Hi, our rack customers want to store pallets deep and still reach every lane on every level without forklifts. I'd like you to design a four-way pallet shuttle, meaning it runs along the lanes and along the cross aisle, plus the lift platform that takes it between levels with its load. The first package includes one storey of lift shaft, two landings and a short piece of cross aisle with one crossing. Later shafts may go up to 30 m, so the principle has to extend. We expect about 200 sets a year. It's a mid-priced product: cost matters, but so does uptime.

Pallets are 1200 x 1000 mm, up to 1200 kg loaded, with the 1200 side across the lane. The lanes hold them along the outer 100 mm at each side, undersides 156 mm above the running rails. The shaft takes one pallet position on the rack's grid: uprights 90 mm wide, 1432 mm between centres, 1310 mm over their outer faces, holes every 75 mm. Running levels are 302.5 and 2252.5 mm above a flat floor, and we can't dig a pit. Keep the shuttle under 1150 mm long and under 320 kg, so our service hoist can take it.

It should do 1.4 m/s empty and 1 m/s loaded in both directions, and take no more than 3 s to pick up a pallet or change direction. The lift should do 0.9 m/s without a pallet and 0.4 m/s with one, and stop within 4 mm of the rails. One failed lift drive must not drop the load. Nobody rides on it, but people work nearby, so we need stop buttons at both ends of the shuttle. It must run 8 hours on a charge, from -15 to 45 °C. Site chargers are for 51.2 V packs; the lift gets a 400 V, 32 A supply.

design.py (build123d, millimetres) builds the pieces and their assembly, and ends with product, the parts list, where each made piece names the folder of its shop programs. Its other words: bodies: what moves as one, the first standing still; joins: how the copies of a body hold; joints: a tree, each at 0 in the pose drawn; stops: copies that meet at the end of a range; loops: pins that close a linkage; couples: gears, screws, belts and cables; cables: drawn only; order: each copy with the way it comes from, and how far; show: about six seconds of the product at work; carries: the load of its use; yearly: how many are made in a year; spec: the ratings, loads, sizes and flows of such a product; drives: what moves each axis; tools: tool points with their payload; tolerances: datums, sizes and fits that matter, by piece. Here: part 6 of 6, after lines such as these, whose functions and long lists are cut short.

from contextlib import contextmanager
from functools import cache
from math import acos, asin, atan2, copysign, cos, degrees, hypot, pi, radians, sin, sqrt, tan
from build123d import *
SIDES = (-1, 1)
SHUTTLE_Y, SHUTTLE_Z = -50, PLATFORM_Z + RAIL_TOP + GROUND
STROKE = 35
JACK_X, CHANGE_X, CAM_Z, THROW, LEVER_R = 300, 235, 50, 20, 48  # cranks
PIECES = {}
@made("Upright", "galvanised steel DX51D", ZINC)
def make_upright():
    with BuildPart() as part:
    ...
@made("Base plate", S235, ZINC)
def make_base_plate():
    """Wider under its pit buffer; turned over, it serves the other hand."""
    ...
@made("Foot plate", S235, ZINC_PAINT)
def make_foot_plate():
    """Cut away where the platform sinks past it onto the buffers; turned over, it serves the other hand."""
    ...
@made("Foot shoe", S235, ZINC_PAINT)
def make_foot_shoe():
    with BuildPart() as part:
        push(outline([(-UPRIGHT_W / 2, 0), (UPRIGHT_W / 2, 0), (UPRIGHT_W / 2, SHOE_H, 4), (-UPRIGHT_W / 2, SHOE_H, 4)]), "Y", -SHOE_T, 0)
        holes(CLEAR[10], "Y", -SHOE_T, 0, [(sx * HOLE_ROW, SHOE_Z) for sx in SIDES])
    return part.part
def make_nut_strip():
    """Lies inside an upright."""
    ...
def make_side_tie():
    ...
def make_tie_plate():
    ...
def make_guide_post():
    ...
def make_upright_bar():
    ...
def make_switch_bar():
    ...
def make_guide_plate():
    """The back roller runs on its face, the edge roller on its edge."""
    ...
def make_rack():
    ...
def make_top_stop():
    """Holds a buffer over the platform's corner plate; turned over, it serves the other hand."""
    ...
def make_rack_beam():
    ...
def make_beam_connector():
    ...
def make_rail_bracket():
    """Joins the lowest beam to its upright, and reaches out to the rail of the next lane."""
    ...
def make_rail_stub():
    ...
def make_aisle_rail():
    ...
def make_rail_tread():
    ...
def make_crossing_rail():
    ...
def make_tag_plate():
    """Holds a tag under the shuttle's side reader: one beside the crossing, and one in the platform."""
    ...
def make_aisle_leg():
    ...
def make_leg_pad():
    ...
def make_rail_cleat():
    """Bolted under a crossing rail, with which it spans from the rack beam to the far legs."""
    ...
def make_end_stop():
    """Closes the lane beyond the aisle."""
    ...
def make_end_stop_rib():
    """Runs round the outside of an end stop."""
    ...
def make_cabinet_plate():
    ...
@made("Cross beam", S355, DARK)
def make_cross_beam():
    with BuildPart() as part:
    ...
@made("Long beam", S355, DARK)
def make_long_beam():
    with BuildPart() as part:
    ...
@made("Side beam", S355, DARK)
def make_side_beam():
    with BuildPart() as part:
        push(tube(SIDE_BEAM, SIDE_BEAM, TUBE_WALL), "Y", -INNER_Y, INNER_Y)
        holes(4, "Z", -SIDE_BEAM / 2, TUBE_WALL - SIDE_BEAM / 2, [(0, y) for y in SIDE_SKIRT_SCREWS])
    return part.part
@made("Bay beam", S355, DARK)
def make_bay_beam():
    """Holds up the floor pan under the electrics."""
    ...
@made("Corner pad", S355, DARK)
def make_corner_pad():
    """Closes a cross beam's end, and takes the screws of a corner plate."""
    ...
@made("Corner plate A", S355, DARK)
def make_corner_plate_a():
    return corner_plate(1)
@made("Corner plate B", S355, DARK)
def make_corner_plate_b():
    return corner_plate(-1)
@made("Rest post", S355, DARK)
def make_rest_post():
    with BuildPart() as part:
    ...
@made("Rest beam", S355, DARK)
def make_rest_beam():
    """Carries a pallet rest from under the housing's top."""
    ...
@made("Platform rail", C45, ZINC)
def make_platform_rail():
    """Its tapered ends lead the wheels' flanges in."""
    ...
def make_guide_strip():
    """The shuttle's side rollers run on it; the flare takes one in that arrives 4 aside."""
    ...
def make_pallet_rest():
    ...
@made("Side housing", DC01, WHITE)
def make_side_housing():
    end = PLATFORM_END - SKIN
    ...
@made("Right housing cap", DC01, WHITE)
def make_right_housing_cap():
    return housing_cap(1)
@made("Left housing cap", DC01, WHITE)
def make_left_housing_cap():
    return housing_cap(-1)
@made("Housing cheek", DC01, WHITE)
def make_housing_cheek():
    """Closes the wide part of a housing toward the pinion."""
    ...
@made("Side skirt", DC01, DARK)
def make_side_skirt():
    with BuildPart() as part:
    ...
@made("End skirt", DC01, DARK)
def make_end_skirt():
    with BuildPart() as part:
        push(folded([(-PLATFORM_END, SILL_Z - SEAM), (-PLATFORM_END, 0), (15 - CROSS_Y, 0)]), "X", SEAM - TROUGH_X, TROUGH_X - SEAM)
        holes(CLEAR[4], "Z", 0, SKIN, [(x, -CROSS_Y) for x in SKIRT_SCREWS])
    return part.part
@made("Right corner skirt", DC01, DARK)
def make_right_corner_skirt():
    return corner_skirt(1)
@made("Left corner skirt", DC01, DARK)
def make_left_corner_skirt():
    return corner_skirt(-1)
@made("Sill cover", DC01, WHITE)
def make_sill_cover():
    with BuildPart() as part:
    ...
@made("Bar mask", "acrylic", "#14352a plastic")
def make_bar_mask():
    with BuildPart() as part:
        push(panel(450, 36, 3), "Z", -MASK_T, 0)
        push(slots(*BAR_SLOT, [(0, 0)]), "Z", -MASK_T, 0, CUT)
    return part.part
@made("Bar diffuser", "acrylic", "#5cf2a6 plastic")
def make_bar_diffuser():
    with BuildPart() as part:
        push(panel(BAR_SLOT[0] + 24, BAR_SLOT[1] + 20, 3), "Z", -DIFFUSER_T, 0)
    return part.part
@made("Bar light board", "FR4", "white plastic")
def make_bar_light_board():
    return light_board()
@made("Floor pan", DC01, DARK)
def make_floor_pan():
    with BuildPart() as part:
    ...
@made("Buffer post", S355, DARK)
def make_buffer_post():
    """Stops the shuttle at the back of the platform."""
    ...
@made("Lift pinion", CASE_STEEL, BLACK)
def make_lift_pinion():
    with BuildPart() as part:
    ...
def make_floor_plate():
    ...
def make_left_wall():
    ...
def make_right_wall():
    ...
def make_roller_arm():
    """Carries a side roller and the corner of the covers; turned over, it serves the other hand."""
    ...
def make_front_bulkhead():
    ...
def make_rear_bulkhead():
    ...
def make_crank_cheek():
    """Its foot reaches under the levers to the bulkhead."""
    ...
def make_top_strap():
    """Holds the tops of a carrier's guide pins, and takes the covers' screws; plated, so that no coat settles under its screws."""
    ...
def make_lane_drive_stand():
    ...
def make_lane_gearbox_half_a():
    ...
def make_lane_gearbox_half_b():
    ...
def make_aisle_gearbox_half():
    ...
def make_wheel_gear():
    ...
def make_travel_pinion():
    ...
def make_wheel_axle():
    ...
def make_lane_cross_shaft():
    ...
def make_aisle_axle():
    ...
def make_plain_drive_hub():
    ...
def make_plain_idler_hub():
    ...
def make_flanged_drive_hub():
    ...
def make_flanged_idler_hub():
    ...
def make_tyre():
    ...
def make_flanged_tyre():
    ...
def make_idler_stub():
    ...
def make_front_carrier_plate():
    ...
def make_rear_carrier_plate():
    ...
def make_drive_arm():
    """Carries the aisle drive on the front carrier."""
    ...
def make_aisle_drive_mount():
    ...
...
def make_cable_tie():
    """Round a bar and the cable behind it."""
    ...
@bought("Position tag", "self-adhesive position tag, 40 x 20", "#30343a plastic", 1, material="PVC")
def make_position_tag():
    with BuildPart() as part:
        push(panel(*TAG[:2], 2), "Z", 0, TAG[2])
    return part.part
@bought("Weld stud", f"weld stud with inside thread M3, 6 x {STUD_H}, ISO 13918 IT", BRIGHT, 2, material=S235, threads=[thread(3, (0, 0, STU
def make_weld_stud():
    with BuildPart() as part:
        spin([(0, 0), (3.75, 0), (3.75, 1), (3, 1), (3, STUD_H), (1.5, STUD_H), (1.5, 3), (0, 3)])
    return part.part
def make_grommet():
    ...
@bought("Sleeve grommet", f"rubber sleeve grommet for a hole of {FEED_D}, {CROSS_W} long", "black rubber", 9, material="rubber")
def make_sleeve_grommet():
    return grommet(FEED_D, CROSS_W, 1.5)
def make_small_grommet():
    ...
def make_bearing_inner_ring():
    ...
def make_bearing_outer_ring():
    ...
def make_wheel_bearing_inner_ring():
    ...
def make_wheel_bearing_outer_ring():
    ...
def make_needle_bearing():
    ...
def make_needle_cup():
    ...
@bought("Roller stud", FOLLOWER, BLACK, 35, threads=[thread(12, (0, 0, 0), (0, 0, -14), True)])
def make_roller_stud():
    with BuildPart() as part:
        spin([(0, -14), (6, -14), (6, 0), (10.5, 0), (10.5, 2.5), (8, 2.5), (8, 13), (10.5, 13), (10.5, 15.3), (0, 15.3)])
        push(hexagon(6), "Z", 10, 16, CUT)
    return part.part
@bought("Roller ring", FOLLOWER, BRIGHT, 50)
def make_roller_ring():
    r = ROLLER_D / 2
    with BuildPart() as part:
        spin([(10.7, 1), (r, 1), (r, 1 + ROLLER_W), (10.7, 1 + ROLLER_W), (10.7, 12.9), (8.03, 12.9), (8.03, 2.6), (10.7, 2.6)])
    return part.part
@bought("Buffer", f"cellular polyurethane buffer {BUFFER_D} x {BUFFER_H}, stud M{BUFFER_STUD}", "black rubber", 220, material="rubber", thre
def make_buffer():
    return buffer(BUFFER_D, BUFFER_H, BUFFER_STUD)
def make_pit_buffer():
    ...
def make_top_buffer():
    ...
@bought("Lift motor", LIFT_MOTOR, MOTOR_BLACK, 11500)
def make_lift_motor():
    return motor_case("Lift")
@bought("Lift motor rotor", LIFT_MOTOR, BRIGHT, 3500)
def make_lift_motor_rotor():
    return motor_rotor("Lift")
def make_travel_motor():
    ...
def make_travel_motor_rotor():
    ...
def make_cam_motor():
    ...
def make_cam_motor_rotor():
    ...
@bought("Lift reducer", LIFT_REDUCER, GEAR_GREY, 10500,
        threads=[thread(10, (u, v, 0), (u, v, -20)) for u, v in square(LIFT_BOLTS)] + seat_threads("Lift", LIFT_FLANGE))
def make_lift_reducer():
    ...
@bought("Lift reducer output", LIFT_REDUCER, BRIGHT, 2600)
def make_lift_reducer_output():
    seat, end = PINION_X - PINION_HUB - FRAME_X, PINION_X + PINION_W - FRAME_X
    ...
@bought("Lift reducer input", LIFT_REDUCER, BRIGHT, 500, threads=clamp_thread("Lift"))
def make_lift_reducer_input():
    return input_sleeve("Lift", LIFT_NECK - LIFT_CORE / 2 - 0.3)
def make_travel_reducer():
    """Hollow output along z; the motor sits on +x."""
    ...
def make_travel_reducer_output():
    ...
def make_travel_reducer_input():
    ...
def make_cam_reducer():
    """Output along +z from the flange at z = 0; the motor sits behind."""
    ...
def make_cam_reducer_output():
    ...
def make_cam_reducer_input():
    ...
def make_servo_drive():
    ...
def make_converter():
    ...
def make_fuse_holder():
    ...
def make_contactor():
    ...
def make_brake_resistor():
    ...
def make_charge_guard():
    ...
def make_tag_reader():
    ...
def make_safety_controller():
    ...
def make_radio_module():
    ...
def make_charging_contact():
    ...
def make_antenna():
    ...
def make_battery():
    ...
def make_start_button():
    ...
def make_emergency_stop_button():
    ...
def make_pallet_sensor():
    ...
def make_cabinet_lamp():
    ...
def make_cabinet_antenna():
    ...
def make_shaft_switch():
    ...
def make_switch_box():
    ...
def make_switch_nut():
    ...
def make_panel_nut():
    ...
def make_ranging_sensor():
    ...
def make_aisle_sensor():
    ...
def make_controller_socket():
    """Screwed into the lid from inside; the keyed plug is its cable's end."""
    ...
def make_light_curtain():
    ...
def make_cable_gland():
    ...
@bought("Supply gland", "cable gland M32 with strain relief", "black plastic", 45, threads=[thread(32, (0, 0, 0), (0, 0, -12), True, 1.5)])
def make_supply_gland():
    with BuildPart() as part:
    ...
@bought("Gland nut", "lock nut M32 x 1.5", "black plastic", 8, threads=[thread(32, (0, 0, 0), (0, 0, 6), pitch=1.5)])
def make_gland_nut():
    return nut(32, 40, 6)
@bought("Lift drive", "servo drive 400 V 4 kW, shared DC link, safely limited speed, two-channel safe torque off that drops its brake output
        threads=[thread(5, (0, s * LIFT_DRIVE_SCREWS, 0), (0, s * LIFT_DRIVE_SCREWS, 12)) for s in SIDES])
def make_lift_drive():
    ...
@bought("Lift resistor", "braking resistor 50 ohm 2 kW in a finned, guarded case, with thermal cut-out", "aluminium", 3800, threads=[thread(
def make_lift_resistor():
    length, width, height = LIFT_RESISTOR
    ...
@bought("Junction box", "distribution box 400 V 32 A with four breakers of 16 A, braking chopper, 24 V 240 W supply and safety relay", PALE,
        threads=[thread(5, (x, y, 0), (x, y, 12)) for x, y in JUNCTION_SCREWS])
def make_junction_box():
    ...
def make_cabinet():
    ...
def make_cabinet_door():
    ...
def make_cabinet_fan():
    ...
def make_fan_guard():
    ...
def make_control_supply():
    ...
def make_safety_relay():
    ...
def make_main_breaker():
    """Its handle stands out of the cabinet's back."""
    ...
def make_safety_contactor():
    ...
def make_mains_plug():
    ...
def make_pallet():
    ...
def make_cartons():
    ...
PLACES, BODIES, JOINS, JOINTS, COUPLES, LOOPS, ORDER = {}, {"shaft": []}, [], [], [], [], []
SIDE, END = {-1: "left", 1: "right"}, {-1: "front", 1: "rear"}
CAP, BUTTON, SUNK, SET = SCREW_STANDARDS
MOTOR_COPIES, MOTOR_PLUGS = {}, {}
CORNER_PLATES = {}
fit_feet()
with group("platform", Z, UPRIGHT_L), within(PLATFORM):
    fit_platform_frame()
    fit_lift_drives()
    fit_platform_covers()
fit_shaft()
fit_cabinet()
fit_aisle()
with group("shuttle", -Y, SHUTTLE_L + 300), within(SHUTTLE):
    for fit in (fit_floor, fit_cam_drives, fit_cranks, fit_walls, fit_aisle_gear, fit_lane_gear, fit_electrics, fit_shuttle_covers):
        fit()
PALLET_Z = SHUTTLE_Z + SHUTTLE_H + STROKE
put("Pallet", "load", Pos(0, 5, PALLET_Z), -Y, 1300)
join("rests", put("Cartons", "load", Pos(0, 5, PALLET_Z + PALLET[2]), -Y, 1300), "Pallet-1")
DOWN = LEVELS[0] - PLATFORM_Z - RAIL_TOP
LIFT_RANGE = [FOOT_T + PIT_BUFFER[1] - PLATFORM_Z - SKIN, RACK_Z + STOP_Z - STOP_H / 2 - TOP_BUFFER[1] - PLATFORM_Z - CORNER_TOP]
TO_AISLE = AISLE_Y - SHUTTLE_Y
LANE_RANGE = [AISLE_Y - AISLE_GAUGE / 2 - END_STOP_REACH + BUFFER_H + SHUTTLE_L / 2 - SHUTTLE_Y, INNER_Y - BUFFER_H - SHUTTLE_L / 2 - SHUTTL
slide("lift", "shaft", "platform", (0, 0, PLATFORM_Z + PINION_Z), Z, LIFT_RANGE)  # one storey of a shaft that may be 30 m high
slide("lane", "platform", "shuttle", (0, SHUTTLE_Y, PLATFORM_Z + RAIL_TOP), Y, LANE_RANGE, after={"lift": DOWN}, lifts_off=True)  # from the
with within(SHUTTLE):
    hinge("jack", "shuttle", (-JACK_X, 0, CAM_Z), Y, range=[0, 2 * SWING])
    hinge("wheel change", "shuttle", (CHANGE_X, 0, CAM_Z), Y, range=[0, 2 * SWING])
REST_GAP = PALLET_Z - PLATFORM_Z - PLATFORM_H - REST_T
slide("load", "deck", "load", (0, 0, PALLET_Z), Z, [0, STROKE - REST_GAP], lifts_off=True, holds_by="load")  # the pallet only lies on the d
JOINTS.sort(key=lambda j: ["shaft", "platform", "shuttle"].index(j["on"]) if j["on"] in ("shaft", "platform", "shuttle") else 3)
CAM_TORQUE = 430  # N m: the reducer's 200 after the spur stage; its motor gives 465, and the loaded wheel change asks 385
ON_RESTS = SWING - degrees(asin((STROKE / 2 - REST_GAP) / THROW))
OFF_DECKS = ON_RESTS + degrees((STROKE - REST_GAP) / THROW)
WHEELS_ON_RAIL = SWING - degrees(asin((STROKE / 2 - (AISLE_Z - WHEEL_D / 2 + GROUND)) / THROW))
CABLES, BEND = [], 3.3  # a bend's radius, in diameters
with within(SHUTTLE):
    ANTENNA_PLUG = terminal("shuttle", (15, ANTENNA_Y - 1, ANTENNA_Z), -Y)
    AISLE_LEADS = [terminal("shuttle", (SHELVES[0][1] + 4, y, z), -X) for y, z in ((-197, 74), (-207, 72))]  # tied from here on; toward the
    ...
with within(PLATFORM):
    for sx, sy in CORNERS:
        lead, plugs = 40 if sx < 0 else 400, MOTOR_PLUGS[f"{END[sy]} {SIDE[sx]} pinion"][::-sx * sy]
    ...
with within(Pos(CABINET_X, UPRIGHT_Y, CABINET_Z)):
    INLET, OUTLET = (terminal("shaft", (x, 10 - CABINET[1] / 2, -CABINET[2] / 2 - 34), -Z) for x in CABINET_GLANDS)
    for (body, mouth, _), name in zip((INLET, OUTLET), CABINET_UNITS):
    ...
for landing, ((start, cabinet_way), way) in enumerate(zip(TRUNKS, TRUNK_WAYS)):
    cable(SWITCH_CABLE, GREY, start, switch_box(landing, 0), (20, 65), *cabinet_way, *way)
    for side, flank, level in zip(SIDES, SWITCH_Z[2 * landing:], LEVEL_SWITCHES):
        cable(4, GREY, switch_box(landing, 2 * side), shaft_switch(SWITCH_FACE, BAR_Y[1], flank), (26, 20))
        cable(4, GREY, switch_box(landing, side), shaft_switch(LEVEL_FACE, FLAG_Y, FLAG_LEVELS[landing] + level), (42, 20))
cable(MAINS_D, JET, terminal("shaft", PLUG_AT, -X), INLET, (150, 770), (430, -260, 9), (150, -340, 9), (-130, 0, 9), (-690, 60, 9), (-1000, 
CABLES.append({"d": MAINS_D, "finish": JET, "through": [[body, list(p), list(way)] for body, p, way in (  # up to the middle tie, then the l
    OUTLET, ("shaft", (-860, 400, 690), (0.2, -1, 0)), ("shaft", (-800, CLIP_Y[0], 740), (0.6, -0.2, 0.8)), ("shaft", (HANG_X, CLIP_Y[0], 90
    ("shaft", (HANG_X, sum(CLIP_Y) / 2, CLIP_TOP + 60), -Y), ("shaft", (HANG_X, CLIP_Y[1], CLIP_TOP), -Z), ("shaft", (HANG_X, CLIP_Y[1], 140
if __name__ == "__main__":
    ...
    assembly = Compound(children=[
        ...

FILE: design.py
        *[place * make_light_curtain() for place in PLACES["Light curtain"]],  # Light curtain
        *[place * make_screw(BUTTON, 4, 10) for place in PLACES["Button screw M4x10"]],  # Button screw M4x10
        *[place * make_pallet_rest() for place in PLACES["Pallet rest"]],  # Pallet rest
        *[place * make_screw(SUNK, 10, 70) for place in PLACES["Countersunk screw M10x70"]],  # Countersunk screw M10x70
        *[place * make_guide_strip() for place in PLACES["Guide strip"]],  # Guide strip
        *[place * make_screw(SUNK, 8, 20) for place in PLACES["Countersunk screw M8x20"]],  # Countersunk screw M8x20
        *[place * make_guide_post() for place in PLACES["Guide post"]],  # Guide post
        *[place * make_rivet_nut_m10() for place in PLACES["Rivet nut M10"]],  # Rivet nut M10
        *[place * make_guide_plate() for place in PLACES["Guide plate"]],  # Guide plate
        *[place * make_rack() for place in PLACES["Rack"]],  # Rack
        *[place * make_screw(SUNK, 8, 25) for place in PLACES["Countersunk screw M8x25"]],  # Countersunk screw M8x25
        *[place * make_screw(SUNK, 8, 30) for place in PLACES["Countersunk screw M8x30"]],  # Countersunk screw M8x30
        *[place * make_top_stop() for place in PLACES["Top stop"]],  # Top stop
        *[place * make_screw(CAP, 10, 60) for place in PLACES["Cap screw M10x60"]],  # Cap screw M10x60
        *[place * make_top_buffer() for place in PLACES["Top buffer"]],  # Top buffer
        *[place * make_upright_bar() for place in PLACES["Upright bar"]],  # Upright bar
        *[place * make_switch_bar() for place in PLACES["Switch bar"]],  # Switch bar
        *[place * make_shaft_switch() for place in PLACES["Shaft switch"]],  # Shaft switch
        *[place * make_switch_nut() for place in PLACES["Switch nut"]],  # Switch nut
        *[place * make_cable_tie() for place in PLACES["Cable tie"]],  # Cable tie
        *[place * make_side_tie() for place in PLACES["Side tie"]],  # Side tie
        *[place * make_tie_plate() for place in PLACES["Tie plate"]],  # Tie plate
        *[place * make_nut_strip() for place in PLACES["Nut strip"]],  # Nut strip
        *[place * make_screw(CAP, 10, 25) for place in PLACES["Cap screw M10x25"]],  # Cap screw M10x25
        *[place * make_screw(CAP, 10, 30) for place in PLACES["Cap screw M10x30"]],  # Cap screw M10x30
        *[place * make_jack_nut() for place in PLACES["Jack nut"]],  # Jack nut
        *[place * make_screw(BUTTON, 8, 25) for place in PLACES["Button screw M8x25"]],  # Button screw M8x25
        *[place * make_cable_clip() for place in PLACES["Cable clip"]],  # Cable clip
        *[place * make_screw(BUTTON, 5, 8) for place in PLACES["Button screw M5x8"]],  # Button screw M5x8
        *[place * make_rack_beam() for place in PLACES["Rack beam"]],  # Rack beam
        *[place * make_rail_bracket() for place in PLACES["Rail bracket"]],  # Rail bracket
        *[place * make_rail_stub() for place in PLACES["Rail stub"]],  # Rail stub
        *[place * make_rail_cleat() for place in PLACES["Rail cleat"]],  # Rail cleat
        *[place * make_beam_connector() for place in PLACES["Beam connector"]],  # Beam connector
        *[place * make_cabinet_plate() for place in PLACES["Cabinet plate"]],  # Cabinet plate
        *[place * make_earth_nut() for place in PLACES["Earth nut"]],  # Earth nut
        *[place * make_screw(CAP, 8, 12) for place in PLACES["Cap screw M8x12"]],  # Cap screw M8x12
        *[place * make_cabinet() for place in PLACES["Cabinet"]],  # Cabinet
        *[place * make_screw(BUTTON, 6, 12) for place in PLACES["Button screw M6x12"]],  # Button screw M6x12
        *[place * make_main_breaker() for place in PLACES["Main breaker"]],  # Main breaker
        *[place * make_safety_contactor() for place in PLACES["Safety contactor"]],  # Safety contactor
        *[place * make_control_supply() for place in PLACES["Control supply"]],  # Control supply
        *[place * make_safety_relay() for place in PLACES["Safety relay"]],  # Safety relay
        *[place * make_radio_module() for place in PLACES["Radio module"]],  # Radio module
        *[place * make_cabinet_lamp() for place in PLACES["Cabinet lamp"]],  # Cabinet lamp
        *[place * make_panel_nut() for place in PLACES["Panel nut"]],  # Panel nut
        *[place * make_emergency_stop_button() for place in PLACES["Emergency stop button"]],  # Emergency stop button
        *[place * make_cabinet_antenna() for place in PLACES["Cabinet antenna"]],  # Cabinet antenna
        *[place * make_cabinet_fan() for place in PLACES["Cabinet fan"]],  # Cabinet fan
        *[place * make_fan_guard() for place in PLACES["Fan guard"]],  # Fan guard
        *[place * make_screw(BUTTON, 4, 12) for place in PLACES["Button screw M4x12"]],  # Button screw M4x12
        *[place * make_cable_gland() for place in PLACES["Cable gland"]],  # Cable gland
        *[place * make_cabinet_door() for place in PLACES["Cabinet door"]],  # Cabinet door
        *[place * make_mains_plug() for place in PLACES["Mains plug"]],  # Mains plug
        *[place * make_aisle_rail() for place in PLACES["Aisle rail"]],  # Aisle rail
        *[place * make_crossing_rail() for place in PLACES["Crossing rail"]],  # Crossing rail
        *[place * make_end_stop() for place in PLACES["End stop"]],  # End stop
        *[place * make_end_stop_rib() for place in PLACES["End stop rib"]],  # End stop rib
        *[place * make_rail_tread() for place in PLACES["Rail tread"]],  # Rail tread
        *[place * make_aisle_leg() for place in PLACES["Aisle leg"]],  # Aisle leg
        *[place * make_leg_pad() for place in PLACES["Leg pad"]],  # Leg pad
        *[place * make_tag_plate() for place in PLACES["Tag plate"]],  # Tag plate
        *[place * make_screw(CAP, 10, 55) for place in PLACES["Cap screw M10x55"]],  # Cap screw M10x55
        *[place * make_floor_plate() for place in PLACES["Floor plate"]],  # Floor plate
        *[place * make_lane_drive_stand() for place in PLACES["Lane drive stand"]],  # Lane drive stand
        *[place * make_converter() for place in PLACES["Converter"]],  # Converter
        *[place * make_screw(CAP, 4, 8) for place in PLACES["Cap screw M4x8"]],  # Cap screw M4x8
        *[place * make_brake_resistor() for place in PLACES["Brake resistor"]],  # Brake resistor
        *[place * make_tag_reader() for place in PLACES["Tag reader"]],  # Tag reader
        *[place * make_charge_guard() for place in PLACES["Charge guard"]],  # Charge guard
        *[place * make_charging_contact() for place in PLACES["Charging contact"]],  # Charging contact
        *[place * make_travel_reducer() for place in PLACES["Travel reducer"]],  # Travel reducer
        *[place * make_travel_reducer_output() for place in PLACES["Travel reducer output"]],  # Travel reducer output
        *[place * make_travel_reducer_input() for place in PLACES["Travel reducer input"]],  # Travel reducer input
        *[place * make_travel_motor() for place in PLACES["Travel motor"]],  # Travel motor
        *[place * make_travel_motor_rotor() for place in PLACES["Travel motor rotor"]],  # Travel motor rotor
        *[place * make_screw(CAP, 6, 20) for place in PLACES["Cap screw M6x20"]],  # Cap screw M6x20
        *[place * make_drive_bracket() for place in PLACES["Drive bracket"]],  # Drive bracket
        *[place * make_needle_bearing() for place in PLACES["Needle bearing"]],  # Needle bearing
        *[place * make_dowel() for place in PLACES["Dowel"]],  # Dowel
        *[place * make_cam_reducer() for place in PLACES["Cam reducer"]],  # Cam reducer
        *[place * make_cam_reducer_output() for place in PLACES["Cam reducer output"]],  # Cam reducer output
        *[place * make_cam_reducer_input() for place in PLACES["Cam reducer input"]],  # Cam reducer input
        *[place * make_cam_motor() for place in PLACES["Cam motor"]],  # Cam motor
        *[place * make_cam_motor_rotor() for place in PLACES["Cam motor rotor"]],  # Cam motor rotor
        *[place * make_screw(CAP, 8, 30) for place in PLACES["Cap screw M8x30"]],  # Cap screw M8x30
        *[place * make_screw(CAP, 8, 60) for place in PLACES["Cap screw M8x60"]],  # Cap screw M8x60
        *[place * make_cam_pinion() for place in PLACES["Cam pinion"]],  # Cam pinion
        *[place * make_axle_washer() for place in PLACES["Axle washer"]],  # Axle washer
        *[place * make_screw(BUTTON, 8, 16) for place in PLACES["Button screw M8x16"]],  # Button screw M8x16
        *[place * make_cam_gear() for place in PLACES["Cam gear"]],  # Cam gear
        *[place * make_left_drive_lid() for place in PLACES["Left drive lid"]],  # Left drive lid
        *[place * make_screw(SUNK, 6, 16) for place in PLACES["Countersunk screw M6x16"]],  # Countersunk screw M6x16
        *[place * make_right_drive_lid() for place in PLACES["Right drive lid"]],  # Right drive lid
        *[place * make_front_bulkhead() for place in PLACES["Front bulkhead"]],  # Front bulkhead
        *[place * make_crank_cheek() for place in PLACES["Crank cheek"]],  # Crank cheek
        *[place * make_needle_cup() for place in PLACES["Needle cup"]],  # Needle cup
        *[place * make_jack_rod() for place in PLACES["Jack rod"]],  # Jack rod
        *[place * make_rod_bush() for place in PLACES["Rod bush"]],  # Rod bush
        *[place * make_rod_pin() for place in PLACES["Rod pin"]],  # Rod pin
        *[place * make_lever() for place in PLACES["Lever"]],  # Lever
        *[place * make_jack_crank() for place in PLACES["Jack crank"]],  # Jack crank
        *[place * make_circlip() for place in PLACES["Circlip"]],  # Circlip
        *[place * make_screw(SET, 6, 8) for place in PLACES["Set screw M6x8"]],  # Set screw M6x8
        *[place * make_change_rod() for place in PLACES["Change rod"]],  # Change rod
        *[place * make_change_crank() for place in PLACES["Change crank"]],  # Change crank
        *[place * make_rear_bulkhead() for place in PLACES["Rear bulkhead"]],  # Rear bulkhead
        *[place * make_cam_shaft() for place in PLACES["Cam shaft"]],  # Cam shaft
        *[place * make_deck_yoke() for place in PLACES["Deck yoke"]],  # Deck yoke
        *[place * make_left_wall() for place in PLACES["Left wall"]],  # Left wall

        *[place * make_roller_arm() for place in PLACES["Roller arm"]],  # Roller arm
        *[place * make_guide_block() for place in PLACES["Guide block"]],  # Guide block
        *[place * make_guide_bush() for place in PLACES["Guide bush"]],  # Guide bush
        *[place * make_cover_post() for place in PLACES["Cover post"]],  # Cover post
        *[place * make_screw(CAP, 5, 20) for place in PLACES["Cap screw M5x20"]],  # Cap screw M5x20
        *[place * make_grommet() for place in PLACES["Grommet"]],  # Grommet
        *[place * make_small_grommet() for place in PLACES["Small grommet"]],  # Small grommet
        *[place * make_screw(SUNK, 10, 30) for place in PLACES["Countersunk screw M10x30"]],  # Countersunk screw M10x30
        *[place * make_right_wall() for place in PLACES["Right wall"]],  # Right wall
        *[place * make_front_carrier_plate() for place in PLACES["Front carrier plate"]],  # Front carrier plate
        *[place * make_drive_arm() for place in PLACES["Drive arm"]],  # Drive arm
        *[place * make_carrier_yoke() for place in PLACES["Carrier yoke"]],  # Carrier yoke
        *[place * make_screw(CAP, 8, 16) for place in PLACES["Cap screw M8x16"]],  # Cap screw M8x16
        *[place * make_aisle_gearbox_half() for place in PLACES["Aisle gearbox half"]],  # Aisle gearbox half
        *[place * make_gearbox_dowel() for place in PLACES["Gearbox dowel"]],  # Gearbox dowel
        *[place * make_wheel_bearing_inner_ring() for place in PLACES["Wheel bearing inner ring"]],  # Wheel bearing inner ring
        *[place * make_wheel_bearing_outer_ring() for place in PLACES["Wheel bearing outer ring"]],  # Wheel bearing outer ring
        *[place * make_wheel_gear() for place in PLACES["Wheel gear"]],  # Wheel gear
        *[place * make_bearing_inner_ring() for place in PLACES["Bearing inner ring"]],  # Bearing inner ring
        *[place * make_bearing_outer_ring() for place in PLACES["Bearing outer ring"]],  # Bearing outer ring
        *[place * make_travel_pinion() for place in PLACES["Travel pinion"]],  # Travel pinion
        *[place * make_wheel_axle() for place in PLACES["Wheel axle"]],  # Wheel axle
        *[place * make_screw(CAP, 8, 55) for place in PLACES["Cap screw M8x55"]],  # Cap screw M8x55
        *[place * make_flanged_drive_hub() for place in PLACES["Flanged drive hub"]],  # Flanged drive hub
        *[place * make_flanged_tyre() for place in PLACES["Flanged tyre"]],  # Flanged tyre
        *[place * make_idler_stub() for place in PLACES["Idler stub"]],  # Idler stub
        *[place * make_flanged_idler_hub() for place in PLACES["Flanged idler hub"]],  # Flanged idler hub
        *[place * make_stub_washer() for place in PLACES["Stub washer"]],  # Stub washer
        *[place * make_screw(CAP, 12, 100) for place in PLACES["Cap screw M12x100"]],  # Cap screw M12x100
        *[place * make_carrier_pin() for place in PLACES["Carrier pin"]],  # Carrier pin
        *[place * make_top_strap() for place in PLACES["Top strap"]],  # Top strap
        *[place * make_rear_carrier_plate() for place in PLACES["Rear carrier plate"]],  # Rear carrier plate
        *[place * make_aisle_drive_mount() for place in PLACES["Aisle drive mount"]],  # Aisle drive mount
        *[place * make_aisle_axle() for place in PLACES["Aisle axle"]],  # Aisle axle
        *[place * make_screw(CAP, 6, 90) for place in PLACES["Cap screw M6x90"]],  # Cap screw M6x90
        *[place * make_lane_gearbox_half_b() for place in PLACES["Lane gearbox half B"]],  # Lane gearbox half B
        *[place * make_lane_gearbox_half_a() for place in PLACES["Lane gearbox half A"]],  # Lane gearbox half A
        *[place * make_lane_cross_shaft() for place in PLACES["Lane cross shaft"]],  # Lane cross shaft
        *[place * make_plain_drive_hub() for place in PLACES["Plain drive hub"]],  # Plain drive hub
        *[place * make_tyre() for place in PLACES["Tyre"]],  # Tyre
        *[place * make_plain_idler_hub() for place in PLACES["Plain idler hub"]],  # Plain idler hub
        *[place * make_fuse_holder() for place in PLACES["Fuse holder"]],  # Fuse holder
        *[place * make_contactor() for place in PLACES["Contactor"]],  # Contactor
        *[place * make_controller_case() for place in PLACES["Controller case"]],  # Controller case
        *[place * make_controller_board() for place in PLACES["Controller board"]],  # Controller board
        *[place * make_controller_gasket() for place in PLACES["Controller gasket"]],  # Controller gasket
        *[place * make_controller_lid() for place in PLACES["Controller lid"]],  # Controller lid
        *[place * make_controller_socket() for place in PLACES["Controller socket"]],  # Controller socket
        *[place * make_servo_drive() for place in PLACES["Servo drive"]],  # Servo drive
        *[place * make_screw(CAP, 4, 12) for place in PLACES["Cap screw M4x12"]],  # Cap screw M4x12
        *[place * make_battery() for place in PLACES["Battery"]],  # Battery
        *[place * make_screw(CAP, 5, 10) for place in PLACES["Cap screw M5x10"]],  # Cap screw M5x10
        *[place * make_flank_cover() for place in PLACES["Flank cover"]],  # Flank cover
        *[place * make_aisle_sensor() for place in PLACES["Aisle sensor"]],  # Aisle sensor
        *[place * make_screw(BUTTON, 3, 8) for place in PLACES["Button screw M3x8"]],  # Button screw M3x8
        *[place * make_left_deck() for place in PLACES["Left deck"]],  # Left deck
        *[place * make_deck_doubler() for place in PLACES["Deck doubler"]],  # Deck doubler
        *[place * make_deck_nose() for place in PLACES["Deck nose"]],  # Deck nose
        *[place * make_deck_pin() for place in PLACES["Deck pin"]],  # Deck pin
        *[place * make_screw(SUNK, 10, 25) for place in PLACES["Countersunk screw M10x25"]],  # Countersunk screw M10x25
        *[place * make_deck_pad() for place in PLACES["Deck pad"]],  # Deck pad
        *[place * make_right_deck() for place in PLACES["Right deck"]],  # Right deck
        *[place * make_fascia() for place in PLACES["Fascia"]],  # Fascia
        *[place * make_light_mask() for place in PLACES["Light mask"]],  # Light mask
        *[place * make_face_diffuser() for place in PLACES["Face diffuser"]],  # Face diffuser
        *[place * make_face_light_board() for place in PLACES["Face light board"]],  # Face light board
        *[place * make_cable_duct() for place in PLACES["Cable duct"]],  # Cable duct
        *[place * make_pallet_sensor() for place in PLACES["Pallet sensor"]],  # Pallet sensor
        *[place * make_left_pod() for place in PLACES["Left pod"]],  # Left pod
        *[place * make_ranging_sensor() for place in PLACES["Ranging sensor"]],  # Ranging sensor
        *[place * make_screw(SUNK, 3, 12) for place in PLACES["Countersunk screw M3x12"]],  # Countersunk screw M3x12
        *[place * make_start_button() for place in PLACES["Start button"]],  # Start button
        *[place * make_right_pod() for place in PLACES["Right pod"]],  # Right pod
        *[place * make_screw(SUNK, 5, 16) for place in PLACES["Countersunk screw M5x16"]],  # Countersunk screw M5x16
        *[place * make_antenna() for place in PLACES["Antenna"]],  # Antenna
        *[place * make_top_cover() for place in PLACES["Top cover"]],  # Top cover
        *[place * make_cover_pad() for place in PLACES["Cover pad"]],  # Cover pad
        *[place * make_pit_buffer() for place in PLACES["Pit buffer"]],  # Pit buffer
        *[place * make_level_flag() for place in PLACES["Level flag"]],  # Level flag
        *[place * make_switch_bracket() for place in PLACES["Switch bracket"]],  # Switch bracket
        *[place * make_switch_box() for place in PLACES["Switch box"]],  # Switch box
        *[place * make_stub_plate() for place in PLACES["Stub plate"]],  # Stub plate
        *[place * make_rail_ear() for place in PLACES["Rail ear"]],  # Rail ear
        *[place * make_safety_controller() for place in PLACES["Safety controller"]],  # Safety controller
        *[place * make_floor_duct() for place in PLACES["Floor duct"]],  # Floor duct
        *[place * make_conduit() for place in PLACES["Conduit"]],  # Conduit
        *[place * make_lead_clip() for place in PLACES["Lead clip"]],  # Lead clip
        *[place * make_cable_bridge() for place in PLACES["Cable bridge"]],  # Cable bridge
        *[place * make_harness_tie() for place in PLACES["Harness tie"]],  # Harness tie
        *[place * make_large_harness_tie() for place in PLACES["Large harness tie"]],  # Large harness tie
        *[place * make_screw(BUTTON, 10, 16) for place in PLACES["Button screw M10x16"]],  # Button screw M10x16
        *[place * make_screw(SUNK, 4, 12) for place in PLACES["Countersunk screw M4x12"]],  # Countersunk screw M4x12
        *[place * make_pallet() for place in PLACES["Pallet"]],  # Pallet
        *[place * make_cartons() for place in PLACES["Cartons"]],  # Cartons
    ])

product = {
    "name": "Four-way pallet shuttle with lift platform",
    "yearly": 200,
    "pieces": PIECES,
    "bodies": BODIES,
    "joins": JOINS,
    "joints": JOINTS,
    "couples": COUPLES,
    "loops": LOOPS,
    "stops": [
        {"joint": "lift", "at": LIFT_RANGE[0], "between": ["Cross beam-1", "Pit buffer-1"]},
        {"joint": "lift", "at": LIFT_RANGE[1], "between": [CORNER_PLATES[-1, -1], "Top buffer-1"]},
        {"joint": "lane", "at": LANE_RANGE[0], "between": ["Left pod-1", "Buffer-3"]},
        {"joint": "lane", "at": LANE_RANGE[1], "between": ["Right pod-2", "Buffer-1"]},
    ],
    "drives": [
        # Lift: the rated force holds to 630 mm/s. It runs 500 mm/s loaded (18.2 kN, 9.9 of its 16 kW), and 1000 without a pallet (6.5 of the 14.7 kN left at 4775 rpm).
        {"joint": "lift", "by": MOTOR_COPIES["front left pinion"], "rated": 23400, "peak": 40000, "speed": 1000, "brake": True},  # four like motors in step give 5850 N each; one is named for them all
        {"joint": "lane", "by": MOTOR_COPIES["lane"], "rated": 950, "peak": 2400, "speed": 1600, "brake": True},
        {"joint": "aisle", "by": MOTOR_COPIES["aisle"], "rated": 45, "peak": 115, "speed": 1670, "brake": True},
        {"joint": "jack", "by": MOTOR_COPIES["jack"], "rated": CAM_TORQUE, "peak": 600, "speed": 90, "brake": True},
        {"joint": "wheel change", "by": MOTOR_COPIES["wheel change"], "rated": CAM_TORQUE, "peak": 600, "speed": 90, "brake": True},
    ],
    "tools": [{"on": f"{SIDE[sx].title()} deck-1", "at": [sx * JACK_X, SHUTTLE_Y, PALLET_Z], "payload_kg": 600} for sx in SIDES],
    "cables": CABLES,
    "order": ORDER,
    "show": [
        {"move": {"jack": ON_RESTS}, "seconds": 0.7},
        {"move": {"jack": OFF_DECKS, "load": STROKE - REST_GAP}, "seconds": 0.7},
        {"move": {"lift": 250}, "seconds": 0.7},
        {"move": {"lift": DOWN}, "seconds": 1.8},
        {"move": {"jack": ON_RESTS, "load": 0}, "seconds": 0.7},
        {"move": {"jack": 0}, "seconds": 0.7},
        {"move": {"lane": TO_AISLE}, "seconds": 1.4},
        {"move": {"wheel change": WHEELS_ON_RAIL}, "seconds": 0.6},
        {"move": {"aisle": 360}, "seconds": 0.7},
    ],
    "tolerances": {"together": [  # each pair is screwed up, lined up on its shaft, and its dowel holes are reamed through both
        ["Lane gearbox half A", "Lane gearbox half B"], ["Aisle gearbox half", "Aisle gearbox half"], ["Drive arm", "Aisle drive mount"],
        *[["Drive bracket", other] for other in ("Left drive lid", "Right drive lid", "Floor plate")],
        *[[f"{end} bulkhead", other] for end in ("Front", "Rear") for other in ("Crank cheek", "Floor plate", "Top strap")]]},
    "carries": [{"on": ["Left deck-1", "Right deck-1"], "newtons": 11800}],

    "spec": {"grams": 1175000,
             "volts": 51.2, "run_hours": 8, "celsius": [-15, 45],  # the shuttle's battery; the platform runs on 400 V mains
             "work": [{"drive": "jack", "by": "motor", "out": "deck", "travel": STROKE, "newtons": 11800, "rated": 1000 * CAM_TORQUE}],
             "loads": [{"on": f"Pallet rest-{k}", "newtons": 5900, "way": [0, 0, -1]} for k in (1, 2)]},
}
